We want a robot that disinfects supermarkets and clinic rooms with UV-C at night. It drives itself from spot to spot with nobody in the room. Cleaning firms will buy it, about 40 a year. It should sell for around 20,000 euros, so parts and outside work must stay under 8,000. We have a small workshop for machining, plastic printing and assembly. Foundries, moulders, extruders, spinners, coaters, board makers and sheet-metal and welding firms are all within an hour's drive.

It has to give at least 8 W/m² of UV-C one metre away, at mid-height of the lamps. The lamps must be a standard type that customers can buy anywhere and change by hand. One charge must last 2.5 hours of work. It passes 2 m high doors and 700 mm checkout lanes, turns round in a 1.4 m aisle, travels at 0.7 m/s or more, climbs 1:12 ramps and starts over 4 mm floor strips. Keep it under 100 kg for the van's lift. Somebody will lean on it, so it must stand a 100 N push at the top of the lamp unit, and a 250 N thump on the stop button. It gets wiped down with wet cloths, and what lands on top mustn't reach the electrics.

Nobody may be caught in the light. The lamps go out if a person comes within 10 m or a door opens, and one failed part mustn't defeat that. The customers' doors get radio safety switches. It charges itself at the stand we already buy: 29 V, two sprung pads 64 mm apart, centred about 90 mm above the floor. Sites with open stairs will block them off.

---

**How much light, and from what**

The lamps set the height and most of the power, so I start there. UV-C LEDs turn only a few percent of their input into light. A hundred watts of UV-C from them would take kilowatts, which no battery here can give. The 36 W T8 germicidal tube is sold everywhere, twists out by hand and gives about 15 W of UV-C. I estimate that a little over three quarters of it leaves the tower. Ten tubes then send out 115 W. As a line source 1.2 m long, that is 115 × 1.96 / (2π² × 1.2) = 9.5 W/m² at one metre. Eight tubes would give 7.6, which is too little. Nine would leave half a twin ballast idle. I take ten, on a circle of 320 mm, with five twin ballasts.

A plain round core would throw much of each tube's rear light at its neighbours. Each tube gets its own bent trough of polished aluminium instead. The ballasts sit behind the troughs on a central tube of 100 by 2 mm. The 100 N push bends that tube with 126 N m at its foot: about 9 MPa across its screw holes, and 1.3 mm of sway.

The lower lamp holders are rigid. The upper ones have sprung plungers that follow their tube 4 mm either way, so the tower needs no fine length tolerance.

**Standing up and keeping grip**

The tower's top plate is 1.63 m above the floor, so the push decides the wheel layout. Two drive wheels and one front caster are cheapest. I try that with a 700 mm base, wheels at ±290 and the longest nose that the 1.4 m aisle allows. It tips at about 94 N. I need casters at both front corners.

With casters at the rear too and everything rigid, the foot of a ramp is the problem. The front casters stand 42 mm up the slope, the rear ones on the flat, and the drive wheels hang 13 mm in the air. So each drive wheel shares a rocking beam, a bogie, with the rear caster on its side. It swings ±4.5 degrees between rubber buffers, of which the ramp takes 4.

The body then rests on the front casters and the two bogie pivots, and the pivots have to lie well back. They are 95 mm behind the axle. A rearward push lifts the front at 805 N × 0.27 m / 1.574 m, about 138 N. Sideways it is 912 N × 0.20 m / 1.63 m, about 112 N with the casters turned inward. That is not much, and 600 mm of width allows little more, so weight low down has to help: the skirts of the lower tier are steel. In aluminium they would weigh 3.7 kg less and leave 107 N.

Each pivot is a 20 mm stainless pin in two flanged PTFE bushes, which need no grease. A screw holds the pin in a boss in the frame, so a whole bogie slides off sideways.

**Drives that nearly meet in the middle**

At 93 kg a 1:12 ramp asks 76 N, plus some 19 N of rolling drag. On 150 mm wheels that is 3.6 N m each. Starting the front casters over a 4 mm strip takes more: 367 N × 16.9 / 33.5 = 185 N, or 6.9 N m per wheel. A 100 W motor of 0.32 N m through a 30:1 planetary gearbox gives 0.32 × 30 × 0.85 = 8 N m, and 3,000 rpm becomes 0.78 m/s. Grip is the real limit. Traction acts 58 mm below the pivot and takes load off the drive wheel, which leaves an estimated 215 N of push at a friction of 0.8.

The gearbox shaft shouldn't carry the robot. It plugs into a hollow axle that runs in two 6005 bearings. Their turned housing reaches into the dished wheel, so the outer bearing lies only 17 mm from the wheel's middle. A spring brake on each motor closes without power.

Gearbox, motor, brake and encoder are 176 mm long, so the two drives leave 32 mm between them. The battery can't share that space and goes ahead of the axle. This puts the turning centre toward the rear, and the nose sweeps a radius of 660 mm.

**Two tiers with a slot for the scanners**

One scanner in the nose is blind behind. One on the deck has the tower in its way and misses low things. I split the base into two tiers with a 52 mm gap, and put a scanner in each front corner of it. Only eight slim hexagon posts and the cable duct cross the gap. Battery, main fuse, inverter and drives lie below; the other fuses, relays and computer lie above on a tray.

The frame is welded from 25 mm steel tube on a 3 mm floor plate. The tower stands on four pillars directly over tier posts. The front pair is also over frame uprights, and the rear pair stands on the rails between supports.

The base's plates above the floor and the skins of the upper tier are aluminium 5052. In steel they would add about 25 kg and break the 100 kg limit.

At 40 a year a mould for each large panel would eat the parts budget. All eight panels are laser-cut, bent and powder coated. Small brackets are bent too, and most round parts are turned from bar. Each end cover drops 12 mm into the gap to clear the deck's lip, so it comes off with the tower in place.

A steel post carries the stop button down to the tray: 250 N × 30 mm is 7.5 N m, or 114 MPa in its 44 by 3 mm section.

**Lamps out, wheels stopped**

Four infrared detectors on the head reach 12 m, but the top plate hides the floor from them within about 5.5 m. Four more between the tiers watch that. Two separate channels run through contacts of every detector and of the door receiver to a lamp relay. If either opens, the relay drops two lamp contactors that are in series. The scanners act on the safety relay, which takes off the drive torque without the computer.

The battery is 25.6 V, 70 Ah, and 373 mm long. The cable duct is right behind it, so it sets the length of the nose. The dock contacts are nickel-plated brass in an acetal block, and are dead unless a charger is there.

**Wiring, building and service**

All cables from the lower tier to the upper pass a 90 mm acetal duct on the tower's axis. Leads over the front casters lie in steel troughs. The bogie leads hang in free loops.

The frame comes first, then bogies, battery, chassis plate, and the tray filled on the bench. Deck and tower follow. The tower is bolted down while still open, and the lamps' polished troughs close it. The upper fuses and the contactors lie under a deck lid with 14 screws. They squeeze its 3 mm sponge gasket to 2 mm, where the heads of the lid's nuts stop them. The battery slides out forward once front skirt, left skirt, dock, straps and front stop are off.

**Check against the brief**

- UV-C at 1 m: 9.5 W/m² estimated; to be tested, also between tubes. Tubes fade: below 84% of that it misses 8, so their change interval has to be worked out.
- Standard lamps, changed by hand: met.
- 2.5 hours: met with a new battery. Work ends at 15% charge, so 1,792 Wh × 0.85 / 540 W = 2.8 hours. Aged below 62 Ah it falls short; the maker's cycle data must set when to change it. A 60 Ah battery would allow a nose 53 mm shorter, but gives only 1,536 Wh × 0.85 / 540 W = 2.4 hours.
- Width 601 mm over the screw heads and height 1,840 mm over the aerials, against 700 and 2,000: met. The turning circle is 2 × √(0.300² + 0.588²) = 1.32 m, which fits but leaves the steering 40 mm a side; to be tested.
- Speed 0.78 m/s against 0.7: met.
- Ramp: met on torque, with 3.6 N m per wheel against 8, on grip, with 95 N against 215, and on swing. Floor strip: 185 N against 215 N; to be tested. If it slips, the front casters need larger wheels.
- Mass: not shown yet. The pieces add up to about 93 kg, which leaves 7 kg for the cables, whose weight still has to be added up.
- 100 N push: to be tested. By the sums above it holds up to 112 N sideways and 138 N rearward.
- 250 N on the stop button: met in the post, with 114 MPa against a yield of 235. The tray under its foot is still to be worked out.
- Wet cloths: lid gasket and a silicone bed under the tower; to be tested. The side covers' slots and the rear cover's fan grilles are open, with the control rail behind the left slots; all of them need splash baffles, which aren't in the model yet.
- People and single faults: laid out for it, except that a detector gone blind with its contacts closed isn't noticed; to be tested. Before release it needs detectors that test themselves and also see a person keeping still. Beyond 12 m, and for people hidden behind shelves, it relies on the door switches. Those miss anyone already inside, so a radio button comes with the robot and hangs outside the last door. At the start, and again after any door has opened or the radio link was lost, the door receiver keeps the lamps off until someone has walked the room, shut that door and pressed the button.
- Charging stand: contacts 64 mm apart, centred at 89.5 mm; met.
- Cost: not costed. Quotes have to be added up against the 8,000 euros before release. Bent sheet without moulds, and stock lamps, wheels and gearboxes serve it.

The deck is not a step. With 800 N on a corner, the beam under it sees 90 to 110 MPa, under the 193 MPa or so at which 5052-H32 yields. But a front caster then takes about 1.2 kN, too much for one rated for 80 kg, and a pivot pin reaches about 210 MPa, close to the yield of a plain stainless steel. People will step on it anyway, so the casters are rated for 150 kg and the pins are hardened 17-4 PH stainless steel, which yields above 700 MPa. There is no bumper and no drop sensor, so stairs must stay blocked off.

design.py (build123d, millimetres) builds the pieces and their assembly, and ends with product, the parts list, where each made piece names the folder of its shop programs. Its other words: bodies: what moves as one, the first standing still; joins: how the copies of a body hold; joints: a tree, each at 0 in the pose drawn; stops: copies that meet at the end of a range; couples: gears, screws, belts and cables; rolls: how it runs on the floor; cables: drawn only; order: each copy with the way it comes from, and how far; show: about six seconds of the product at work; along: threaded on before the wire is fixed; yearly: how many are made in a year; spec: the ratings, loads, sizes and flows of such a product; drives: what moves each axis; unit: two parts of one bought reducer or screw. Part 1 of 4:

FILE: design.py
"""Self-driving UV-C disinfection robot: a two-tier base on two front casters and two driven bogies, under a ring of ten tubes.

The origin lies on the floor under the tower; the robot drives toward -y.
"""
import math

from build123d import *


# ---------------------------------------------------------------- Plan and heights of the base
HALF_WIDTH, HALF_WAIST, HALF_FLAT = 300, 270, 190
FRONT, REAR, FACET = -513, 385, 25  # the rear end repeats the front's facets
WAIST_FRONT, WAIST_REAR, WAIST_STEP = -260, 280, 12
WAIST_MIDDLE = (WAIST_FRONT + WAIST_REAR) / 2
FLOOR_Z, CHASSIS_TOP, TRAY_Z, DECK_TOP = 28, 155, 207, 367
PLATE_T, SKIN_T, DECK_T, BRACKET_T, LIGHT_T = 3, 2, 2, 6, 2
FLOOR_TOP, CHASSIS_Z, TRAY_TOP, DECK_Z = FLOOR_Z + PLATE_T, CHASSIS_TOP - PLATE_T, TRAY_Z + PLATE_T, DECK_TOP - DECK_T
DECK_LIP, SKIRT_CORNER, SEAM = 11, 18, 0.5
SKIN_OUT = DECK_T + SEAM  # skirts and covers lie this far inside the deck's outline
SKIN_IN = SKIN_OUT + SKIN_T
SKIRT_H, COVER_H = CHASSIS_TOP - FLOOR_Z, DECK_Z - 1 - TRAY_Z

# ISO 273 clearance holes, tap drills and pitches; from M16 up the threads are fine
CLEAR = {3: 3.4, 4: 4.5, 5: 5.5, 6: 6.6, 8: 9}
TAP_DRILL = {4: 3.3, 5: 4.2, 6: 5, 8: 6.8, 16: 14.5, 20: 19}
PITCH = {3: 0.5, 4: 0.7, 5: 0.8, 6: 1, 8: 1.25, 16: 1.5, 20: 1, 22: 1}
CLINCH = {4: (5.4, 7.9, 2), 5: (6.4, 8.7, 2), 6: (8.7, 11, 4)}  # hole, body, height
SINK_D, SINK_HOLE = 9, 6.6  # countersink for ISO 10642 M4, and its hole in thin sheet
TAPPING_PILOT = 2.8  # for 3.5 mm tapping screws in 2 mm sheet
WIDE_HOLE = 6.6  # for M5 where bends and welds add to the tolerance
PANEL_HOLE = 22.3  # IEC 60947-5-1

# ---------------------------------------------------------------- Frame and posts
TUBE, TUBE_WALL, TUBE_R, TUBE_VENT = 25, 2, 3, 4
RAIL_X, PILLAR_Y, RAIL_FRONT, RAIL_REAR = 136, 99, -493, 375
RAIL_Z = CHASSIS_Z - TUBE
UPRIGHT_YS = (-353, -PILLAR_Y, RAIL_REAR - TUBE / 2)
UPRIGHT_L, CROSS_L = RAIL_Z - FLOOR_TOP, 2 * RAIL_X - TUBE
OUTER_TIER_YS = (-438, 336)
TIER_YS = (OUTER_TIER_YS[0], -PILLAR_Y, PILLAR_Y, OUTER_TIER_YS[1])
RIVET_NUT_D, RIVET_NUT_L, RIVET_NUT_HEAD = 11, 16, 12.4
POST_AF, POST_STUD, POST_THREAD, POST_RELIEF = 16, 16, 17, (6.2, 2.5)
TIER_L, PILLAR_L = TRAY_Z - CHASSIS_TOP, DECK_Z - TRAY_TOP
POST_T, POST_W, POST_FOOT, POST_HOLE = 5, 20, 30, 20
STOP_POST_W, STOP_POST_REACH, STOP_POST_HOLE = 44, 30, 18
BEAM_L, BEAM_W, BEAM_H = 586, 36, 30
COVER_POST_YS = {HALF_WAIST: (WAIST_MIDDLE - 160, WAIST_MIDDLE + 160), HALF_WIDTH: OUTER_TIER_YS}
SKIRT_POST_YS = {HALF_WAIST: (WAIST_MIDDLE - 215, WAIST_MIDDLE + 215), HALF_WIDTH: (-290, 320)}  # clear of wheels and casters
SKIRT_SCREW_ZS, COVER_SCREW_ZS = (52, 130), (232, 342)
DUCT_BORE, DUCT_SEAT, DUCT_D = 90, 96, 104

# ---------------------------------------------------------------- Drives
# Stations run outward along the axle from the gearbox face.
TRACK, WHEEL_D, WHEEL_W, HUB_D, RIM_BORE, TYRE_EDGE = 480, 150, 40, 130, 118, 4
AXLE_Y, AXLE_Z, GEAR_FACE, RATIO = 100, WHEEL_D / 2, 192, 30
FLANGE, FLANGE_PCD, PILOT_D, PILOT_L = 60, 70, 50, 3  # 60 mm servo flange
GEAR_L, MOTOR_L, BRAKE_L, ENCODER_L, MOTOR_FLANGE_T = 72, 62, 26, 16, 8
GEAR_SHAFT, GEAR_KEY, WHEEL_BORE, WHEEL_KEY, WHEEL_KEY_L = 14, 5, 20, 6, 14  # DIN 6885 keys
GEAR_KEYWAY, WHEEL_KEYWAY, AXLE_KEYWAY = 9.3, 12.8, 3.5
BEARING_BORE, BEARING_D, BEARING_W, INNER_RING, SPACER_L, HUB_RING_L = 25, 47, 12, 32, 10, 5  # 6005
END_FLOAT = 0.3  # of the outer rings, between the gearbox's pilot and the housing's lip
BEARING_ZS = (PILOT_L + END_FLOAT, PILOT_L + END_FLOAT + BEARING_W + SPACER_L)
BEARING_END = BEARING_ZS[1] + BEARING_W
HUB_FROM, HUB_WEB = BEARING_END + HUB_RING_L, 17.5
HUB_TO, WHEEL_MID = HUB_FROM + HUB_WEB, TRACK / 2 - GEAR_FACE
HUB_HOLE, HUB_HOLES, HUB_HOLE_PCD, END_WASHER = 24, 6, 80, (8.4, 28, 4)
HOUSING_SPIGOT, HOUSING_FLANGE, HOUSING_BARREL, HOUSING_LIP, HOUSING_FLANGE_T = 56, 84, 58, 41, 7
AXLE_END, AXLE_BORE_L, AXLE_THREAD = HUB_TO - 0.5, 29, 16
GROOVE_D, GROOVE_FROM, GROOVE_TO = 19, 22.5, 27.5
WHEEL_KEY_Z = HUB_FROM + 1.5 + WHEEL_KEY_L / 2
WHEEL_ROOM_X, WHEEL_ROOM_Y, BELLY_ROOM_X, BELLY_ROOM_Y = TRACK / 2 - WHEEL_W / 2 - 7, 74, GEAR_FACE - 6, 48
GUARD_W, GUARD_H, GUARD_YS, GUARD_SCREW_Y = 50, 10, (40, 60, 82), 72

# ---------------------------------------------------------------- Bogies and casters
# Each drive wheel shares a rocking bogie with the rear caster on its side, so both drive wheels keep their load on any floor:
# together 290 to 340 N, as the casters trail. The foot or the crest of a 1:12 ramp takes 4 degrees of the swing.
# The body stands on the front casters and the two pivots, so the pivots lie well back: its 82 kg, 0.27 m ahead of them,
# keep the front casters down against 138 N at the top plate, or 1140 N on the deck's rear edge.
BOGIE_X, PIVOT_Y, PIVOT_Z, SWING = GEAR_FACE + BRACKET_T / 2, AXLE_Y + 95, 58, 4.5
PIVOT_POST_W, BOSS_D, BOSS_L, PIVOT_SHANK, PIVOT_D, PIVOT_THREAD = 40, 25, 33, 16, 20, 15
PIVOT_TUBE_D, PIVOT_FLOAT, BUSH_D, BUSH_L, BUSH_FLANGE, BUSH_FLANGE_T = 30, 0.4, 23, 20, 30, 1.5  # ISO 3547 flanged bush
BOSS_FACE = RAIL_X + BOSS_L / 2
JOURNAL_L = 2 * (BOGIE_X - BOSS_FACE)
PIVOT_TUBE_L = JOURNAL_L - PIVOT_FLOAT - 2 * BUSH_FLANGE_T
BUFFER_D, BUFFER_H, BUFFER_Y = 20, 6, AXLE_Y - 70
CASTER_XS, CASTER_YS = (215, BOGIE_X), (-428, 295)  # front and rear
CASTER_H, CASTER_D, CASTER_W, TRAIL = 100, 75, 25, 25
CASTER_PLATE, CASTER_HOLES, CASTER_ROOM, CASTER_GATE = (66, 80, 3), (48, 60), 68, (80, 56)
SHELF_TOP, TAIL_TIP, TAIL_TOP, HEEL_Y = CASTER_H + BRACKET_T, 118, 132, PIVOT_Y + 20
BRIDGE_SPAN, BRIDGE_L, BRIDGE_H, BRIDGE_BEND = 110, 103, 49, 8
BRIDGE_HOLE_XS, BRIDGE_HOLE_Z = (170, 200, 230), 133

# ---------------------------------------------------------------- Dock, sensors and panels
DOCK, DOCK_Z, DOCK_R, DOCK_SCREW_ZS = (100, 111, 15), 91.5, 4, (83, 130)
RECESS_W, RECESS = 118, 8  # the skirt steps back round the dock, at 45 degrees
DOCK_FACE = FRONT + RECESS + SKIN_OUT + SEAM
CONTACT, CONTACT_X, CONTACT_Z, CONTACT_SUNK = (19, 91, 16), 32, 89.5, 5
CONTACT_GROOVE, CONTACT_SCREW_Z, CONTACT_PLAY = (9, 81, 2.5), 78, 0.3
SCANNER_X, SCANNER_Y, SCANNER_D, SCANNER_HOLES = 200, -458, 76, 40
CAMERA, CAMERA_Z, EYE_PITCH, EYE_D, CAMERA_HOLES = (100, 25, 28), 254, 35, 14, 45
CAMERA_BACK = FRONT + SKIN_IN + 1 + CAMERA[1]
CAMERA_BRACKET, CAMERA_FOOT_HOLES = (90, 23, 58), (60, 15)
STOP_Y = -413
PANEL_Z = 295  # fans and switches clear the tray beam as their cover drops to come off
HATCH, HATCH_OPENING, HATCH_HOLES = (160, 116), (124, 92), (142, 80)
HATCH_PARTS = {"Isolator": (32, 18), "Brake release": (32, -28), "Reset button": (-32, 22), "Charging socket": (-32, -22)}
LID, LID_Y = (524, 156), 262
LID_OPENING, LID_HOLES, LID_COLUMNS = (488, 120), (505, 138), 6
LID_NUT_D, LID_NUT_L, LID_NUT_HEAD, LID_NUT_THREAD = 6, 14, 9, 10
GASKET_T, GASKET_GAP = 3, 2  # the heads of the lid's nuts stop the squeeze at a third
LOW_DETECTOR, LOW_LENS, LOW_INSET, LOW_HOLES = (52, 18, 14), 12, 21, 40
FAN, FAN_T, FAN_HOLES, FAN_HOLE, FAN_X, SCREEN_T = 80, 25, 71.5, 4.4, 135, 2
VENT_W, VENT_PITCH, VENT_L, SIDE_VENTS, FAN_VENTS = 4, 8, 56, 21, 8

# ---------------------------------------------------------------- Tower
LAMPS, LAMP_R, LAMP_D, LAMP_L, LAMP_CAP, PIN_PITCH, PIN_D, PIN_L = 10, 160, 26, 1199, 12, 12.7, 2.4, 7  # T8, G13
LAMP_STEP = 360 / LAMPS
LAMP_ANGLES = [k * LAMP_STEP for k in range(LAMPS)]
RIDGE_ANGLES = [a + LAMP_STEP / 2 for a in LAMP_ANGLES]
HOLDER_D, HOLDER_H, NOSE_D, NOSE_Z, NOSE_R = 42, 28, 10, 14, 122
TOWER_D, TOWER_T, TOP_PLATE_D, LOBE_BLEND = 360, 6, 312, 10
SPRUNG_H, PLUNGER_D, PLUNGER_L, PLUNGER_TRAVEL = 29, 30, 11, 4
TOWER_Z, TOWER_H = DECK_TOP + TOWER_T, HOLDER_H + LAMP_L + SPRUNG_H
TOWER_TOP = TOWER_Z + TOWER_H + TOWER_T
REFLECTOR_R, REFLECTOR_T, REFLECTOR_L, REFLECTOR_BACK, WING, WING_ANGLE = 128, 0.8, 1250, 48, 30, 42
REFLECTOR_GAP, REFLECTOR_SCREW = (TOWER_H - REFLECTOR_L) / 2, 58
NOTCH_WING, NOTCH_H = 3, 27  # takes the back and a little of each wing, to pass over a holder
CROWN_TAB, CROWN_SCREW_R, CROWN_VENTS = (48, 68), 100, (22, 26)
CORE_D, CORE_WALL, CORE_HOLE = 100, 2, 36
PLUG_D, PLUG_FLANGE_T, PLUG_L, PLUG_BORE, PLUG_PLAY = 99, 8, 32, 50, 0.3
PLUG_SCREW_R, PLUG_THREAD, PLUG_SINK, CORE_SCREW_Z, CORE_THREAD = 37, 16, 13.5, 20, 12
CORE_Z, CORE_L = TOWER_Z + PLUG_FLANGE_T, TOWER_H - 2 * PLUG_FLANGE_T
BALLAST, BALLAST_Z, BALLAST_HOLES, LEAD_R = (30, 28, 280), 640, 268, 66
BALLAST_ANGLES = RIDGE_ANGLES[::2]
GROMMET_D, DECK_HOLE = 14, 220
CAP_T, CAP_H, CAP_RS, CAP_SCREW_R = 1.5, 15, (108, 121, 138), 131
CAP_TOP = TOWER_TOP + CAP_H
HEAD_D, HEAD_H, HEAD_BORE, HEAD_ROOF, HEAD_SCREW_R, HEAD_THREAD = 66, 51, 50, 8, 29, 10
DETECTOR_D, DETECTOR_L, DETECTOR_Z, QUARTERS = 20, 16, 29, (45, 135, 225, 315)
BEACON_D, BEACON_H, AERIAL_X, AERIAL_H = 60, 18, 98, 190

# ---------------------------------------------------------------- Electrics
BATTERY, BATTERY_Y, PAD_T, STRAP_YS, STRAP = (240, 373, 112), -238.5, 2, (-265, -150), (25, 1.5)
BATTERY_STOP, STOP_HOLES = (100, 30), [(-32, 19), (32, 19)]
HANDLE, HANDLE_Z = (100, 36, 8), 70
BOARD, BOARD_T, BOARD_AT, BOARD_HOLES, STANDOFF_D, STANDOFF_L = (150, 100), 1.6, (140, -230), (140, 90), 4.2, 10
BOARD_Z = TRAY_Z + STANDOFF_L
DIN_W, DIN_H, DIN_DEPTH, DIN_LS = 35, 7.5, 90, (500, 320)  # EN 60715
# The power rail lies on the tray, under the lid; the control rail stands on two brackets and faces the left side cover.
# Beyond both end faces of every unit, 26 or more stay free for leads and for the release slide.
DIN_Y, SIDE_RAIL_X, SIDE_RAIL_Z = 247, 160, 287
RAIL_BRACKET, RAIL_BRACKET_HOLES = (30, 30, 95), [(-8, 20), (8, 20)]
TRAY_EARTH, FRAME_EARTH, PLUG_H = (75, 95), (100, 0), 6
CLAMP_D, CLAMP_DROP, CLAMP_INSET = 8, 18, 10  # a screw terminal: its mouth in an end face, its screw in the front
# Boxed units: middle, size, screws, and the plugs on their lids
UNITS = {
    "Inverter": ((0, 243, FLOOR_TOP), (210, 170, 68), 4, {"plus": (40, -70), "minus": (-40, -70), "out": (0, -70)}),
    "Main fuse": ((205, -240, FLOOR_TOP), (56, 24, 28), 2, {"in": (-16, 0), "out": (16, 0)}),
    "Computer": ((-150, -230, TRAY_TOP), (150, 120, 45), 4, {
        "power": (-60, 48), "driver": (-36, 48), "left": (-12, 48), "right": (12, 48), "router": (36, 48),
        "board": (62, 20), "inertial": (62, -8), "camera": (62, -36)}),
    "Motor driver": ((-194, 0, TRAY_TOP), (90, 150, 35), 4, {
        "plus": (-30, 62), "minus": (-10, 62), "bus": (-20, -62), "speed": (10, 62), "brakes": (33, 50), "torque off": (33, 30),
        "motor 1": (33, 10), "motor 2": (33, -10), "encoder 1": (33, -30), "encoder 2": (33, -50)}),
    "Router": ((0, 118, TRAY_TOP), (100, 80, 28), 2, {"power": (38, -28), "lan": (-38, -28), "aerial": (-38, 0)}),
    "Inertial sensor": ((0, -238, TRAY_TOP), (36, 36, 14), 2, {"usb": (0, 0)}),
    "Tower socket": ((0, -110, TRAY_TOP), (120, 26, 25), 2, {"in": (50, 0), **{f"out {k + 1}": (30 - 20 * k, 0) for k in range(5)}}),
}
# Units along the mounting rails: piece, width, height, and terminals. Those at FORE and AFT take their lead in that end face;
# the others are plugs on the front.
FORE, AFT = -DIN_DEPTH / 2, DIN_DEPTH / 2
END_STOP = ("End stop", 10, 35, {})
CONTACTOR = ("Contactor", 45, 65, {"fore": (0, FORE), "aft": (0, AFT), "coil and mirror": (14, 0)})
LAMP_CONTACTOR = ("Lamp contactor", 18, 60, {"in": (0, AFT), "out": (0, FORE), "coil and mirror": (0, 0)})
RAIL_UNITS = [[
    END_STOP,
    ("Minus block", 62, 55, {"driver": (-20, FORE), "battery": (0, FORE), "inverter": (20, FORE), "socket": (-20, AFT), "limiter": (0, AFT), "relay": (20, AFT),
                             "dock": (-20, -12), "brakes": (0, -12), "5": (20, -12), "12": (-10, 12), "24": (10, 12)}),
    ("Charge relay", 18, 60, {"dock": (0, FORE), "socket": (0, AFT), "coil": (0, -20), "out": (0, 0), "minus": (0, 20)}),
    ("Charge diode", 36, 55, {"in": (0, FORE), "out": (0, AFT)}),
    ("Battery fuses", 36, 55, {"in": (0, FORE), "charge": (-9, AFT), "isolator": (9, AFT), "brakes": (0, 0)}),
    ("Control fuses", 44, 65, {"in": (0, AFT), "drives": (0, FORE), "24": (11, 12), "12": (11, -12), "5": (-11, -12)}),
    CONTACTOR,
    CONTACTOR,
    ("Inrush limiter", 45, 65, {"in": (0, FORE), "out": (0, AFT), "minus": (0, 0)}),
    ("Load fuses", 36, 65, {"in": (6, AFT), "driver": (-9, FORE), "inverter": (9, FORE)}),
    ("Earth block", 12, 45, {"tray": (0, FORE), "breaker": (0, AFT), "frame": (0, -12), "tower": (0, 12)}),
    ("Leakage breaker", 36, 65, {"in": (0, FORE), "out": (0, AFT), "earth": (0, 0)}),
    LAMP_CONTACTOR,
    LAMP_CONTACTOR,
    END_STOP,
], [
    END_STOP,
    ("Lamp relay", 36, 65, {"loop out": (-9, FORE), "loop back": (9, FORE), "contactor 1": (-9, AFT), "contactor 2": (9, AFT), "board": (-9, 0), "supply": (9, 0)}),
    ("Door receiver", 22, 60, {"in": (0, 0), "out": (0, FORE), "aerial": (0, AFT), "supply": (0, 20)}),
    ("Converter 12 V", 36, 58, {"plus": (-9, AFT), "minus": (9, AFT), "board": (-9, FORE), "router": (9, FORE), "lamps": (0, 0), "receiver": (0, 20)}),
    ("Safety relay", 72, 65, {
        "left": (-27, FORE), "left select": (-9, FORE), "right": (9, FORE), "right select": (27, FORE),
        "stop": (-27, AFT), "driver": (-9, AFT), "contactor 1": (9, AFT), "contactor 2": (27, AFT),
        "board": (-24, -12), "speed": (-24, 12), "reset": (0, 12), "release": (24, 12), "supply": (24, -12)}),
    ("Converter 24 V", 36, 58, {"plus": (-9, AFT), "minus": (9, AFT), "out": (0, -12)}),
    ("Converter 5 V", 36, 58, {"plus": (-9, AFT), "minus": (9, AFT), "out": (0, FORE)}),
    ("Brake relay", 36, 60, {"plus": (-9, AFT), "minus": (9, AFT), "brake 1": (-9, FORE), "brake 2": (9, FORE), "key": (0, 12), "driver": (0, -12)}),
    END_STOP,
]]
# Plugs on the control board: middle of the header, in the board's own frame. Each job has a header that no other plug fits.
BOARD_PLUGS = {
    "power": (57, 42), "safety": (39, 42), "lamps": (19, 42), "charge": (1, 42), "fan 1": (-14, 42), "fan 2": (-29, 42), "beacon": (-44, 42),
    "computer": (-64, -8), "battery": (-64, -28), "loop out": (-44, -12), "loop back": (38, -28),
    **{f"detector {k + 1}": (-56 + 16 * k, -42) for k in range(8)},
}

UP = (Align.CENTER, Align.CENTER, Align.MIN)
DOWN = (Align.CENTER, Align.CENTER, Align.MAX)
SIDES = (1, -1)


# ================================================================ Outlines and patterns
def polar(radius, angle):
    """A point round the tower; angle 0 is straight ahead."""
    return radius * math.sin(math.radians(angle)), -radius * math.cos(math.radians(angle))


def corners(length, width):
    return [(sx * length / 2, sy * width / 2) for sx in SIDES for sy in SIDES]


def shifted(points, by, closed=False):
    """The line through points, moved to its left."""
    spots = [Vector(*p[:2]) for p in points]
    lefts = [Vector(0, 0, 1).cross(b - a).normalized() for a, b in zip(spots, spots[1:] + spots[:closed])]
    pairs = zip(lefts[-1:] + lefts, lefts) if closed else zip(lefts[:1] + lefts, lefts + lefts[-1:])
    return [tuple(p + (m + n) * (by / (1 + m.dot(n))))[:2] for p, (m, n) in zip(spots, pairs)]


def turn_at(a, b, c):
    """By how many degrees the way a, b, c turns left at b."""
    heading = lambda p, q: math.degrees(math.atan2(q[1] - p[1], q[0] - p[0]))
    return (heading(b, c) - heading(a, b) + 180) % 360 - 180


def outline(points):
    """A sketch through (x, y) or (x, y, corner radius), facing +z."""
    area = sum(a[0] * b[1] - b[0] * a[1] for a, b in zip(points, points[1:] + points[:1]))
    with BuildSketch() as sketch:
        Polygon(*[tuple(p[:2]) for p in (points if area > 0 else points[::-1])], align=None)
        for x, y, radius in (p for p in points if len(p) > 2):
            fillet(sketch.vertices().sort_by_distance((x, y, 0))[0], radius)
    return sketch.sketch


def bent(points, thickness):
    """The section of a sheet that lies left of points; a third number is an inside radius other than the thickness."""
    right, left = [p[:2] for p in points], shifted(points, thickness)
    for k in range(1, len(points) - 1):
        inside = points[k][2] if len(points[k]) > 2 else thickness
        leftward = turn_at(*points[k - 1:k + 2]) > 0
        right[k], left[k] = (*right[k], inside + thickness * leftward), (*left[k], inside + thickness * (not leftward))
    return outline(right + left[::-1])


def half_section(points):
    """The section of a round piece through (radius, z), to revolve about z."""
    return Plane.XZ * outline(points)


def ring_section(bore, outside, length, edge=0.3):
    a, b = bore / 2, outside / 2
    return [(a + edge, 0), (b - edge, 0), (b, edge), (b, length - edge), (b - edge, length), (a + edge, length), (a, length - edge), (a, edge)]


def plan(inset=0, corner=0, recess=False):
    """The base from above, anticlockwise from the +x end of the flat front."""
    right = [(HALF_FLAT, FRONT), (HALF_WIDTH, FRONT + FACET), (HALF_WIDTH, WAIST_FRONT - WAIST_STEP), (HALF_WAIST, WAIST_FRONT),
             (HALF_WAIST, WAIST_REAR), (HALF_WIDTH, WAIST_REAR + WAIST_STEP), (HALF_WIDTH, REAR - FACET), (HALF_FLAT, REAR)]
    flank = [(RECESS_W / 2, FRONT + RECESS), (RECESS_W / 2 + RECESS, FRONT)] if recess else []
    points = shifted(right + [(-x, y) for x, y in (flank + right)[::-1]] + flank, inset, closed=True)
    return [(*p, corner) if corner and k in (1, 6, 9, 14) else p for k, p in enumerate(points)]


def facing(at, way):
    """A place whose z points along way."""
    return Plane(origin=tuple(at), z_dir=tuple(way)).location


def through(spots, diameter, plane=Plane.XY):
    """Holes square to plane, through the whole piece."""
    with BuildSketch(plane) as holes:
        with Locations(*spots):
            Circle(diameter / 2)
    extrude(holes.sketch, amount=2 * TOWER_D, both=True, mode=Mode.SUBTRACT)


def blind(places, diameter, depth):
    with Locations(*places):
        Cylinder(diameter / 2, depth, align=DOWN, mode=Mode.SUBTRACT)


def countersunk(places, diameter, hole):
    with Locations(*places):
        Cone(hole / 2, diameter / 2, (diameter - hole) / 2, align=DOWN, mode=Mode.SUBTRACT)


def tapped_end(size, depth, z, way):
    """The points that a blind thread adds to a half section, from the axis to the face at z; way points into the piece."""
    drill = TAP_DRILL[size] / 2
    return [(0, z + way * (depth + 4)), (drill, z + way * (depth + 4)), (drill, z + way * depth), (size / 2, z + way * depth),
            (size / 2, z + way * 0.3), (size / 2 + 0.3, z)]


# Where posts, screws and units stand in plan
SKIRT_POSTS, COVER_POSTS = ([(s, half - SKIN_IN, y) for half, ys in rows.items() for s in SIDES for y in ys] for rows in (SKIRT_POST_YS, COVER_POST_YS))
SKIRT_POST_SCREWS, POST_SCREWS = ([(s * (x - POST_HOLE), y) for s, x, y in posts] for posts in (SKIRT_POSTS, COVER_POSTS))
DOCK_POST_Y = DOCK_FACE + DOCK[2]
TIER_SPOTS = [(s * RAIL_X, y) for s in SIDES for y in TIER_YS]
PILLAR_SPOTS = corners(2 * RAIL_X, 2 * PILLAR_Y)
CASTER_SPOTS = [(s * x, y) for x, y in zip(CASTER_XS, CASTER_YS) for s in SIDES]
BUFFER_SPOTS = [(s * BOGIE_X, BUFFER_Y) for s in SIDES]
GUARD_X = WHEEL_ROOM_X - 1 + GUARD_W / 2
GUARD_SCREWS = [(x, AXLE_Y + y) for x, y in corners(2 * GUARD_X, 2 * GUARD_SCREW_Y)]
DOCK_POST_SCREW = [(0, DOCK_POST_Y + POST_HOLE)]
STOP_BOLTS = [(x, BATTERY_Y + e * (BATTERY[1] / 2 + SEAM + y)) for e in SIDES for x, y in STOP_HOLES]
CHASSIS_SCREWS = SKIRT_POST_SCREWS + DOCK_POST_SCREW
WAIST_SCREWS, CORNER_SCREWS = POST_SCREWS[:4], POST_SCREWS[4:]
STOP_POST_SCREW = (0, STOP_Y + STOP_POST_REACH + STOP_POST_HOLE)
LID_SCREWS = [((k / (LID_COLUMNS - 1) - 0.5) * LID_HOLES[0], s * LID_HOLES[1] / 2) for k in range(LID_COLUMNS) for s in SIDES]
LID_SCREWS += [(s * LID_HOLES[0] / 2, 0) for s in SIDES]
LID_SPOTS = [(x, LID_Y + y) for x, y in LID_SCREWS]
LOW_PLACES = [Pos(x, y, TRAY_Z) * Rot(0, 0, 90 * k) for k, (x, y) in enumerate(
    [(0, FRONT + LOW_INSET), (HALF_WAIST - LOW_INSET, WAIST_MIDDLE), (0, REAR - LOW_INSET), (LOW_INSET - HALF_WAIST, WAIST_MIDDLE)])]
LOW_SPOTS, LOW_SCREWS = ([tuple((at * Pos(x, 0)).position)[:2] for at in LOW_PLACES for x in xs] for xs in ([0], [s * LOW_HOLES / 2 for s in SIDES]))
SCANNER_SPOTS = [(s * SCANNER_X, SCANNER_Y) for s in SIDES]
SCANNER_SCREWS = [(x + u, y + v) for x, y in SCANNER_SPOTS for u, v in corners(SCANNER_HOLES, SCANNER_HOLES)]
FLANGE_SPOTS = [polar(FLANGE_PCD / 2, a) for a in QUARTERS]
HUB_SPOTS = [polar(HUB_HOLE_PCD / 2, k * 360 / HUB_HOLES) for k in range(HUB_HOLES)]
BOARD_SPOTS = corners(*BOARD_HOLES) + [(0, s * 24) for s in SIDES]
STANDOFF_SPOTS = [(BOARD_AT[0] + x, BOARD_AT[1] + y) for x, y in BOARD_SPOTS]
DIN_HOLES = [[(s * (length / 2 - 6), 0) for s in SIDES] for length in DIN_LS]
DIN_SPOTS = [(x, DIN_Y) for x, _ in DIN_HOLES[0]]
RAIL_BRACKET_SPOTS = [(SIDE_RAIL_X, WAIST_MIDDLE + along) for along, _ in DIN_HOLES[1]]
RAIL_BRACKET_SCREWS = [(x - v, y + u) for x, y in RAIL_BRACKET_SPOTS for u, v in RAIL_BRACKET_HOLES]
CAMERA_SPOTS = [(s * CAMERA_FOOT_HOLES[0] / 2, CAMERA_BACK + CAMERA_FOOT_HOLES[1]) for s in SIDES]
HOLDER_SPOTS = [polar(LAMP_R, a) for a in LAMP_ANGLES]
CROWN_SPOTS = [polar(CROWN_SCREW_R, a) for a in LAMP_ANGLES[::2]]
PLUG_SPOTS = [polar(PLUG_SCREW_R, a) for a in LAMP_ANGLES[::2]]
CORE_SCREW_ANGLES = LAMP_ANGLES[1::2]
AERIAL_SPOTS = [(s * AERIAL_X, 0) for s in SIDES]
TOWER_EARTH = polar(AERIAL_X, RIDGE_ANGLES[4])
MAINS_SPOTS = [polar(LEAD_R, a) for a in BALLAST_ANGLES]
CAP_SPOTS = [polar(CAP_SCREW_R, a) for a in QUARTERS]
HEAD_SPOTS = [polar(HEAD_SCREW_R, a) for a in QUARTERS]
FAN_SPOTS = [(s * FAN_X + u, PANEL_Z + v) for s in SIDES for u, v in corners(FAN_HOLES, FAN_HOLES)]
HATCH_SPOTS = [(u, PANEL_Z + v) for u, v in corners(*HATCH_HOLES)]


def unit_holes(name):
    _, (length, width, _), screws, _ = UNITS[name]
    return corners(length - 20 if screws == 4 else 0, width + 14)[:screws]


def unit_screws(*names):
    return [(UNITS[n][0][0] + x, UNITS[n][0][1] + y) for n in names for x, y in unit_holes(n)]


FLOOR_UNIT_SCREWS = unit_screws("Inverter", "Main fuse")
TRAY_UNITS = [name for name, unit in UNITS.items() if unit[0][2] == TRAY_TOP]
TRAY_UNIT_SCREWS = unit_screws(*TRAY_UNITS) + CAMERA_SPOTS
TRAY_NUTS = TRAY_UNIT_SCREWS + DIN_SPOTS + RAIL_BRACKET_SCREWS + [STOP_POST_SCREW, TRAY_EARTH]
FLOOR_NUTS = {6: STOP_BOLTS, 5: FLOOR_UNIT_SCREWS, 4: [FRAME_EARTH]}


# ================================================================ Frame
def side_notches(x, y):
    """From x out through both sides of the waist, y to either side of the axle."""
    with BuildSketch() as notches:
        with Locations(*[(s * HALF_WIDTH, AXLE_Y) for s in SIDES]):
            RectangleRounded(2 * (HALF_WIDTH - x), 2 * y, 8)
    return notches.sketch


def make_floor_plate():
    """Open at the wheels and the casters; slots take the battery straps."""
    with BuildPart() as plate:
        extrude(outline(plan(SKIN_IN + SEAM, SKIRT_CORNER - SEAM, recess=True)), amount=PLATE_T)
        with BuildSketch():
            with Locations(*CASTER_SPOTS):
                Circle(CASTER_ROOM)
            with Locations(*[(x, y - CASTER_ROOM) for x, y in CASTER_SPOTS[:2]], *[(s * (BOGIE_X + CASTER_ROOM), WAIST_REAR - 8) for s in SIDES]):
                Rectangle(*CASTER_GATE)
            for x, y in ((WHEEL_ROOM_X, WHEEL_ROOM_Y), (BELLY_ROOM_X, BELLY_ROOM_Y)):
                add(side_notches(x, y))
            with Locations(*[(s * (BATTERY[0] / 2 + 0.75), y) for s in SIDES for y in STRAP_YS]):
                SlotOverall(STRAP[0] + 6, 4, rotation=90)
        extrude(amount=PLATE_T, mode=Mode.SUBTRACT)
        through(CHASSIS_SCREWS, CLEAR[5])
        for size, spots in FLOOR_NUTS.items():
            through(spots, CLINCH[size][0])
    return plate.part


def frame_tube(length, width=TUBE):
    with BuildPart() as tube:
        with BuildSketch():
            RectangleRounded(TUBE, width, TUBE_R)
            RectangleRounded(TUBE - 2 * TUBE_WALL, width - 2 * TUBE_WALL, TUBE_R - TUBE_WALL, mode=Mode.SUBTRACT)
        extrude(amount=length)
    return tube.part


RAIL_MOUTHS = [facing((0, -TUBE / 2, y - RAIL_FRONT), (0, -1, 0)) for y in TIER_YS]


def make_frame_rail():
    with BuildPart() as rail:
        add(frame_tube(RAIL_REAR - RAIL_FRONT))
        blind(RAIL_MOUTHS, RIVET_NUT_D, 2 * TUBE_WALL)
        countersunk(RAIL_MOUTHS, RIVET_NUT_HEAD, RIVET_NUT_D)
    return rail.part


def vented_tube(length):
    """The hole lets the air out in welding."""
    with BuildPart() as tube:
        add(frame_tube(length))
        blind([facing((TUBE / 2, 0, length / 2), (1, 0, 0))], TUBE_VENT, 2 * TUBE_WALL)
    return tube.part


def make_frame_upright():
    return vented_tube(UPRIGHT_L)


def make_cross_tube():
    return vented_tube(CROSS_L)


PIVOT_POST_VENT = facing((0, PIVOT_POST_W / 2, UPRIGHT_L * 0.7), (0, 1, 0))


def make_pivot_post():
    """The boss is welded through both its walls."""
    with BuildPart() as post:
        add(frame_tube(UPRIGHT_L, PIVOT_POST_W))
        through([(0, PIVOT_Z - FLOOR_TOP)], BOSS_D, Plane.YZ)
        blind([PIVOT_POST_VENT], TUBE_VENT, 2 * TUBE_WALL)
    return post.part


PIVOT_BOSS = (PIVOT_SHANK, BOSS_D - 0.2, BOSS_L)


def make_pivot_boss():
    """Both bosses are reamed H7 in line, after welding."""
    return revolved(ring_section(*PIVOT_BOSS, edge=0.5))


def channel_post(height, zs, top):
    """A strip bent to a C, its back at x = 0; all its holes are tapped."""
    with BuildPart() as post:
        section = bent([(POST_FOOT, height), (0, height), (0, 0), (POST_FOOT, 0)], POST_T)
        extrude(Plane.XZ * section, amount=POST_W / 2, both=True)
        through([(0, z) for z in zs], 5, Plane.YZ)
        blind([Pos(POST_HOLE, 0, height)], top, POST_T)
        blind([Pos(POST_HOLE, 0, POST_T)], 5, POST_T)
    return post.part


SKIRT_POST_H = CHASSIS_Z - FLOOR_TOP
SKIRT_POST_ZS, DOCK_POST_ZS = ([z - FLOOR_TOP for z in zs] for zs in (SKIRT_SCREW_ZS, DOCK_SCREW_ZS))
COVER_POST_ZS, COVER_POST_SINK = [z - TRAY_TOP for z in COVER_SCREW_ZS], 5.2
CORNER_POST_H, CORNER_POST_ZS = PILLAR_L - PLATE_T, [z - PLATE_T for z in COVER_POST_ZS]


def make_skirt_post():
    """Screwed at both ends, so that a bogie slides on and off from the side."""
    return channel_post(SKIRT_POST_H, SKIRT_POST_ZS, 5)


def make_dock_post():
    """Screwed at both ends, so that the dock comes away and the battery slides out to the front."""
    return channel_post(SKIRT_POST_H, DOCK_POST_ZS, 5)


def make_stop_post():
    """Takes a blow on the stop button down to the tray."""
    reach = STOP_POST_REACH + STOP_POST_W / 2
    with BuildPart() as post:
        section = bent([(reach, PILLAR_L), (0, PILLAR_L), (0, PLATE_T), (-POST_FOOT, PLATE_T)], PLATE_T)
        extrude(Plane.XZ * section, amount=STOP_POST_W / 2, both=True)
        through([(-STOP_POST_HOLE, 0)], CLEAR[4])
        through([(STOP_POST_REACH, 0)], PANEL_HOLE + 1)
    return post.part


def deck_post(height, zs):
    with BuildPart() as post:
        add(channel_post(height, zs, 4))
        countersunk([Pos(POST_HOLE, 0, height)], COVER_POST_SINK, 4)
    return post.part


def make_cover_post():
    return deck_post(PILLAR_L, COVER_POST_ZS)


def make_corner_post():
    """Stands in the end of a tray beam."""
    return deck_post(CORNER_POST_H, CORNER_POST_ZS)


def make_tray_beam():
    """Carries two corners of the deck in to the tier posts: 800 N on a corner gives 90 MPa and about 1 mm of sag."""
    half = BEAM_W / 2
    with BuildPart() as beam:
        extrude(Plane.YZ * bent([(-half, BEAM_H), (-half, 0), (half, 0), (half, BEAM_H)], PLATE_T), amount=BEAM_L / 2, both=True)
        through([(s * RAIL_X, 0) for s in SIDES], CLEAR[8])
        through([(x, 0) for x, _ in CORNER_SCREWS[::2]], CLEAR[5])
    return beam.part


BRIDGE_ROOT = RAIL_X + TUBE / 2 - CASTER_XS[0]
BRIDGE_HOLES = [(x - CASTER_XS[0], BRIDGE_HOLE_Z - CASTER_H) for x in BRIDGE_HOLE_XS]


def make_caster_bridge():
    """A trough over a front caster; the ends of its legs are welded to the side of the rail.

    The leads of battery, dock and scanner lie in it, shielded from the caster, and leave by grommets in its rear leg.
    """
    half = BRIDGE_SPAN / 2
    with BuildPart() as bridge:
        section = bent([(-half, BRIDGE_H), (-half, 0, BRIDGE_BEND), (half, 0, BRIDGE_BEND), (half, BRIDGE_H)], BRACKET_T)
        extrude(Plane.YZ.offset(BRIDGE_ROOT) * section, amount=BRIDGE_L, dir=(1, 0, 0))
        through(corners(*CASTER_HOLES), 6)
        through(BRIDGE_HOLES, GROMMET_D, Plane.XZ)
    return bridge.part


def make_battery_stop():
    with BuildPart() as stop:
        length, leg = BATTERY_STOP
        extrude(Plane.YZ * bent([(0, leg), (0, 0), (leg, 0)], PLATE_T), amount=length / 2, both=True)
        through(STOP_HOLES, CLEAR[6])
    return stop.part


def make_battery_pad():
    """The battery slides out on it with about 30 N; the two stops clamp its ends."""
    with BuildPart() as pad:
        with BuildSketch():
            RectangleRounded(BATTERY[0] - 20, BATTERY[1] + 2 * (SEAM + BATTERY_STOP[1]), 10)
        extrude(amount=PAD_T)
        through([(x, y - BATTERY_Y) for x, y in STOP_BOLTS], CLEAR[6])
    return pad.part


def make_chassis_plate():
    """Open over the drive wheels, so that nothing is drawn in between tyre and plate."""
    with BuildPart() as plate:
        extrude(outline(plan(SKIN_IN + 2, SKIRT_CORNER - 2, recess=True)), amount=PLATE_T)
        through([(0, 0)], DUCT_SEAT + 0.6)
        through(TIER_SPOTS, CLEAR[8])
        extrude(side_notches(WHEEL_ROOM_X, GUARD_YS[1] - 5), amount=PLATE_T, mode=Mode.SUBTRACT)
        through(GUARD_SCREWS, CLINCH[4][0])
        through(CHASSIS_SCREWS, WIDE_HOLE)
        through(SCANNER_SCREWS, CLEAR[3])
        through(SCANNER_SPOTS, GROMMET_D)
    return plate.part


def make_wheel_guard():
    """Keeps fingers from the tyre, and stays under the scanners' plane"""
    roof, root, tip = GUARD_YS
    half = [(roof, GUARD_H), (root, 0), (tip, 0)]
    with BuildPart() as guard:
        extrude(Plane.YZ * bent([(-y, z) for y, z in half[::-1]] + half, LIGHT_T), amount=GUARD_W / 2, both=True)
        through([(0, s * GUARD_SCREW_Y) for s in SIDES], CLEAR[4])
    return guard.part


def make_tray():
    with BuildPart() as tray:
        extrude(outline(plan(SKIN_IN + SEAM, PLATE_T)), amount=PLATE_T)
        through([(0, 0)], DUCT_SEAT + 0.6)
        through(TIER_SPOTS, CLEAR[8])
        through(POST_SCREWS, CLEAR[5])
        through(TRAY_NUTS, CLINCH[4][0])
        through(STANDOFF_SPOTS, STANDOFF_D)
        through(LOW_SPOTS, GROMMET_D)
        through(LOW_SCREWS, CLEAR[3])
    return tray.part


def make_rail_bracket():
    """Holds one end of the control rail upright; the rail lies on y = 0."""
    width, foot, height = RAIL_BRACKET
    with BuildPart() as bracket:
        extrude(Plane.YZ * bent([(0, height), (0, 0), (foot, 0)], PLATE_T), amount=width / 2, both=True)
        through(RAIL_BRACKET_HOLES, CLEAR[4])
        through([(0, SIDE_RAIL_Z - TRAY_TOP)], 4, Plane.XZ)
    return bracket.part


def hex_post_section(length):
    """An M8 stud below z = 0, an M8 thread in the top; both ends of the hexagon are chamfered."""
    flat, (relief, relief_l) = POST_AF / 2, POST_RELIEF
    return [(0, -POST_STUD), (3, -POST_STUD), (4, 1 - POST_STUD), (4, -relief_l), (relief / 2, -relief_l), (relief / 2, 0),
            (flat, 0), (flat + 1.5, 1.5), (flat + 1.5, length - 1.5), (flat, length), *tapped_end(8, POST_THREAD, length, -1)[::-1]]


def hex_post(length):
    with BuildPart() as post:
        with BuildSketch(Plane.XY.offset(-POST_STUD)):
            RegularPolygon(POST_AF / 2, 6, major_radius=False)
        extrude(amount=length + POST_STUD)
        revolve(half_section(hex_post_section(length)), Axis.Z, mode=Mode.INTERSECT)
    return post.part


def make_tier_post():
    return hex_post(TIER_L)


def make_tower_pillar():
    return hex_post(PILLAR_L)


def revolved(section):
    with BuildPart() as piece:
        revolve(half_section(section), Axis.Z)
    return piece.part


DUCT_SECTION = [(DUCT_BORE / 2 + 1, -PLATE_T), (DUCT_SEAT / 2 - 0.5, -PLATE_T), (DUCT_SEAT / 2, 0.5 - PLATE_T), (DUCT_SEAT / 2, 0), (DUCT_D / 2, 0),
                (DUCT_D / 2, TIER_L), (DUCT_SEAT / 2, TIER_L), (DUCT_SEAT / 2, TIER_L + PLATE_T - 0.5), (DUCT_SEAT / 2 - 0.5, TIER_L + PLATE_T),
                (DUCT_BORE / 2 + 1, TIER_L + PLATE_T), (DUCT_BORE / 2, TIER_L + PLATE_T - 1), (DUCT_BORE / 2, 1 - PLATE_T)]


def make_cable_duct():
    """Lines the holes of both plates, and hides the harness in the scanner gap."""
    return revolved(DUCT_SECTION)


# ================================================================ Skirts, covers and deck
def end_panel(end, z, height, corner, post_ys, screw_zs, recess=False):
    """The faceted front (end -1) or rear (end 1) of a tier, screwed on at its sides."""
    points = plan(SKIN_OUT, corner, recess)
    first, *between, last = points[5:11] if end > 0 else points[13:] + points[:3]
    first, last = [(x, y + end * (SKIN_T + SEAM)) for x, y in (first, last)]
    with BuildPart() as panel:
        extrude(Plane.XY.offset(z) * bent([first, *between, last], SKIN_T), amount=height)
        through([(post_ys[HALF_WIDTH][end > 0], z) for z in screw_zs], WIDE_HOLE, Plane.YZ)
    return panel.part


def side_panel(z, height, post_ys, screw_zs):
    """The waist of a tier, about its own middle; its wings stand clear of the end panels, so that each panel comes off alone."""
    points = [(x, y - WAIST_MIDDLE) for x, y in plan(SKIN_OUT)[2:6]]
    with BuildPart() as panel:
        extrude(Plane.XY.offset(z) * bent(points, SKIN_T), amount=height)
        through([(y - WAIST_MIDDLE, z) for y in post_ys[HALF_WAIST] for z in screw_zs], WIDE_HOLE, Plane.YZ)
    return panel.part


def make_front_skirt():
    with BuildPart() as skirt:
        add(end_panel(-1, FLOOR_Z, SKIRT_H, SKIRT_CORNER, SKIRT_POST_YS, SKIRT_SCREW_ZS, recess=True))
        with BuildSketch(Plane.XZ.offset(-FRONT - RECESS)):
            with Locations((0, DOCK_Z)):
                RectangleRounded(DOCK[0] + 2, DOCK[1] + 2, DOCK_R + 1)
        extrude(amount=-10, mode=Mode.SUBTRACT)
    return skirt.part


def make_rear_skirt():
    return end_panel(1, FLOOR_Z, SKIRT_H, SKIRT_CORNER, SKIRT_POST_YS, SKIRT_SCREW_ZS)


def make_side_skirt():
    return side_panel(FLOOR_Z, SKIRT_H, SKIRT_POST_YS, SKIRT_SCREW_ZS)


def make_front_cover():
    with BuildPart() as cover:
        add(end_panel(-1, TRAY_Z, COVER_H, SKIN_T, COVER_POST_YS, COVER_SCREW_ZS))
        through([(k * EYE_PITCH, CAMERA_Z) for k in (-1, 0, 1)], EYE_D, Plane.XZ)
    return cover.part


def make_rear_cover():
    """With the hatch opening and a grille for each fan"""
    with BuildPart() as cover:
        add(end_panel(1, TRAY_Z, COVER_H, SKIN_T, COVER_POST_YS, COVER_SCREW_ZS))
        with BuildSketch(Plane.XZ.offset(-REAR)):
            with Locations((0, PANEL_Z)):
                RectangleRounded(*HATCH_OPENING, 6)
            with Locations(*[(s * FAN_X, PANEL_Z) for s in SIDES]), GridLocations(VENT_PITCH, 0, FAN_VENTS, 1):
                SlotOverall(VENT_L, VENT_W, rotation=90)
        extrude(amount=10, mode=Mode.SUBTRACT)
        through(FAN_SPOTS, CLEAR[4], Plane.XZ)
        through(HATCH_SPOTS, CLINCH[4][0], Plane.XZ)
    return cover.part


def make_side_cover():
    """The slots let the cooling air out"""
    with BuildPart() as cover:
        add(side_panel(TRAY_Z, COVER_H, COVER_POST_YS, COVER_SCREW_ZS))
        with BuildSketch(Plane.YZ.offset(HALF_WAIST)):
            with Locations((0, PANEL_Z)), GridLocations(VENT_PITCH, 0, SIDE_VENTS, 1):
                SlotOverall(VENT_L, VENT_W, rotation=90)
        extrude(amount=-10, mode=Mode.SUBTRACT)
    return cover.part


def make_hatch():
    with BuildPart() as hatch:
        with BuildSketch():
            RectangleRounded(*HATCH, 6)
        extrude(amount=SKIN_T)
        through(corners(*HATCH_HOLES), CLEAR[4])
        through(HATCH_PARTS.values(), PANEL_HOLE)
    return hatch.part


def make_deck():
    """A lid with a lip folded down along each edge; the lips stop short of the corners"""
    edge = plan(2 * DECK_T)
    short = [0.5 if turn_at(edge[k - 1], edge[k], edge[(k + 1) % len(edge)]) > 0 else 8 for k in range(len(edge))]
    lip = bent([(2 * DECK_T, DECK_T - DECK_LIP), (2 * DECK_T, DECK_T), (-1, DECK_T)], DECK_T)
    with BuildPart() as deck:
        extrude(outline(edge), amount=DECK_T)
        for k in range(len(edge)):
            a, b = Vector(edge[k - 1]), Vector(edge[k])
            along = (b - a).normalized()
            across = Plane(b - along * short[k], x_dir=along.cross(Vector(0, 0, 1)), z_dir=-along)
            extrude(across * lip, amount=(b - a).length - short[k] - short[k - 1])
        through([(0, 0)], DECK_HOLE)
        through([(0, STOP_Y)], PANEL_HOLE)
        with BuildSketch():
            with Locations((0, LID_Y)):
                RectangleRounded(*LID_OPENING, 8)
        extrude(amount=DECK_T, mode=Mode.SUBTRACT)
        through(LID_SPOTS, LID_NUT_D)
        through(HOLDER_SPOTS, SINK_D + 2)  # lets a key reach the screws of the lower holders
        through(PILLAR_SPOTS, CLEAR[8])
        through(POST_SCREWS, SINK_HOLE)
        countersunk([Pos(x, y, DECK_T) for x, y in POST_SCREWS], SINK_D, SINK_HOLE)
    return deck.part


def make_deck_lid():
    """Behind the tower, straight over fuses, breaker and contactors."""
    with BuildPart() as lid:
        with BuildSketch():
            RectangleRounded(*LID, 6)
        extrude(amount=DECK_T)
        through(LID_SCREWS, CLEAR[4])
    return lid.part


def make_lid_gasket():
    """Closed-cell EPDM sponge in one piece, stuck to the deck; it runs round both sides of each nut"""
    with BuildPart() as gasket:
        with BuildSketch():
            RectangleRounded(LID[0] - 1, LID[1] - 1, 6)
            RectangleRounded(*LID_OPENING, 8, mode=Mode.SUBTRACT)
        extrude(amount=GASKET_T)
        through(LID_SCREWS, LID_NUT_HEAD + 1)
    return gasket.part

def make_camera_bracket():
    width, foot, height = CAMERA_BRACKET
    with BuildPart() as bracket:
        extrude(Plane.YZ * bent([(0, height), (0, 0), (foot, 0)], LIGHT_T), amount=width / 2, both=True)
        through([(x, y - CAMERA_BACK) for x, y in CAMERA_SPOTS], CLEAR[4])
        through([(s * CAMERA_HOLES / 2, CAMERA_Z - TRAY_TOP) for s in SIDES], CLEAR[3], Plane.XZ)
    return bracket.part


def make_dock_block():
    """Insulates the two charging contacts; its face is at z = 0."""
    with BuildPart() as block:
        with BuildSketch():
            RectangleRounded(*DOCK[:2], DOCK_R)
        extrude(amount=-DOCK[2])
        with BuildSketch():
            with Locations(*[(s * CONTACT_X, CONTACT_Z - DOCK_Z) for s in SIDES]):
                SlotOverall(CONTACT[1] + CONTACT_PLAY, CONTACT[0] + CONTACT_PLAY, rotation=90)
        extrude(amount=-CONTACT_SUNK, mode=Mode.SUBTRACT)
        through([(0, z - DOCK_Z) for z in DOCK_SCREW_ZS], CLEAR[5])
        through([(s * CONTACT_X, CONTACT_SCREW_Z - DOCK_Z) for s in SIDES], CLEAR[4])
    return block.part


def make_dock_contact():
    """Tapped for its screw, so that no plastic lies in the joints that carry the current."""
    with BuildPart() as contact:
        with BuildSketch():
            SlotOverall(CONTACT[1], CONTACT[0], rotation=90)
        extrude(amount=-CONTACT[2])
        with BuildSketch():
            SlotOverall(CONTACT_GROOVE[1], CONTACT_GROOVE[0], rotation=90)
        extrude(amount=-CONTACT_GROOVE[2], mode=Mode.SUBTRACT)
        through([(0, CONTACT_SCREW_Z - CONTACT_Z)], 4)
    return contact.part


# ================================================================ Bogies and drive units
def land(y, buffer_z):
    """A point of the bogie's lower or upper edge, which lies flat on the buffer's face at that end of the swing."""
    swing, rise = math.radians(SWING), buffer_z - PIVOT_Z
    return y, PIVOT_Z + rise / math.cos(swing) - math.copysign((y - PIVOT_Y) * math.tan(swing), rise)


def make_drive_bracket():
    """The beam of a bogie, from its nose between two buffers, past drive and pivot, to the rear caster; the gearbox lies against x = 0."""
    r, nose, low, high = HOUSING_FLANGE / 2, BUFFER_Y - BUFFER_D, FLOOR_TOP + BUFFER_H, CHASSIS_Z - BUFFER_H
    knee, tail = (CASTER_YS[1] + s * CASTER_PLATE[1] / 2 for s in (-1, 1))
    belly = [(*land(AXLE_Y - r, low), 10), (AXLE_Y - r / 2, AXLE_Z - r, 20), (AXLE_Y + r / 2, AXLE_Z - r, 20), (*land(AXLE_Y + r, low), 10)]
    lower = [(*land(nose, low), 5), *belly, land(PIVOT_Y, low), (*land(HEEL_Y, low), 10), (knee - 8, SHELF_TOP, 5), (tail, SHELF_TOP)]
    upper = [(tail, TAIL_TIP, 5), (HEEL_Y, TAIL_TOP, 40), (*land(BUFFER_Y + BUFFER_D, high), 40), (*land(nose, high), 5)]
    with BuildPart() as bracket:
        extrude(Plane.YZ * outline(lower + upper), amount=BRACKET_T, dir=(1, 0, 0))
        through([(AXLE_Y, AXLE_Z)], HOUSING_SPIGOT + 0.5, Plane.YZ)
        through([(AXLE_Y + y, AXLE_Z + z) for y, z in FLANGE_SPOTS], CLEAR[5], Plane.YZ)
        through([(PIVOT_Y, PIVOT_Z)], PIVOT_TUBE_D, Plane.YZ)
    return bracket.part


def make_caster_shelf():
    """Welded under the tail of the bogie."""
    with BuildPart() as shelf:
        with BuildSketch():
            RectangleRounded(CASTER_PLATE[0] + 4, CASTER_PLATE[1], 6)
        extrude(amount=BRACKET_T)
        through(corners(*CASTER_HOLES), 6)
    return shelf.part


PIVOT_TUBE = (BUSH_D, PIVOT_TUBE_D - 0.3, PIVOT_TUBE_L)


def make_pivot_tube():
    """Welded through the bogie, then reamed H7 for its two bushes."""
    return revolved(ring_section(*PIVOT_TUBE, edge=0.5))


PIN_R, SHANK_R, SHANK_L = (PIVOT_D - 0.05) / 2, (PIVOT_SHANK - 0.03) / 2, BOSS_L - 1  # e8 in the bushes, f7 in the boss
PIN_SHANK = [(SHANK_R - 1, -SHANK_L), (SHANK_R, 1 - SHANK_L), (SHANK_R, 0), (PIN_R - 0.3, 0), (PIN_R, 0.3)]
PIN_JOURNAL = [(PIN_R - 1, JOURNAL_L), (PIN_R, JOURNAL_L - 1)]


def make_pivot_pin():
    """One screw draws its shoulder onto the boss; the other's washer keeps the bogie on."""
    return revolved(tapped_end(8, PIVOT_THREAD, -SHANK_L, 1) + PIN_SHANK + PIN_JOURNAL[::-1] + tapped_end(8, PIVOT_THREAD, JOURNAL_L, -1)[::-1])


HOUSING_END, HOUSING_SEAT = BEARING_END + 3, BRACKET_T + HOUSING_FLANGE_T
HOUSING_NECK = [(HOUSING_SPIGOT / 2 - 0.5, 0.5), (HOUSING_SPIGOT / 2, 1), (HOUSING_SPIGOT / 2, BRACKET_T),
                (HOUSING_FLANGE / 2 - 0.5, BRACKET_T), (HOUSING_FLANGE / 2, BRACKET_T + 0.5)]
HOUSING_NOSE = [(HOUSING_BARREL / 2 - 1, HOUSING_END), (HOUSING_BARREL / 2, HOUSING_END - 1), (HOUSING_BARREL / 2, HOUSING_SEAT),
                (HOUSING_FLANGE / 2 - 0.5, HOUSING_SEAT), (HOUSING_FLANGE / 2, HOUSING_SEAT - 0.5)]
HOUSING_BORE = [(PILOT_D / 2 + 0.5, 0.5), (PILOT_D / 2, 1), (PILOT_D / 2, PILOT_L + 0.5), (BEARING_D / 2 + 0.5, PILOT_L + 0.5),
                (BEARING_D / 2, PILOT_L + 1), (BEARING_D / 2, BEARING_END), (HOUSING_LIP / 2, BEARING_END), (HOUSING_LIP / 2, HOUSING_END)]


def make_bearing_housing():
    """H7 seats for two 6005 bearings and for the gearbox's pilot."""
    with BuildPart() as housing:
        revolve(half_section(HOUSING_NECK + HOUSING_NOSE[::-1] + HOUSING_BORE[::-1]), Axis.Z)
        through(FLANGE_SPOTS, CLEAR[5])
    return housing.part


AXLE_START, AXLE_COLLAR = 1, 31
SEAT_R, JOURNAL_R = (WHEEL_BORE - 0.02) / 2, (BEARING_BORE + 0.01) / 2  # g6 in the hub, k5 in the bearings
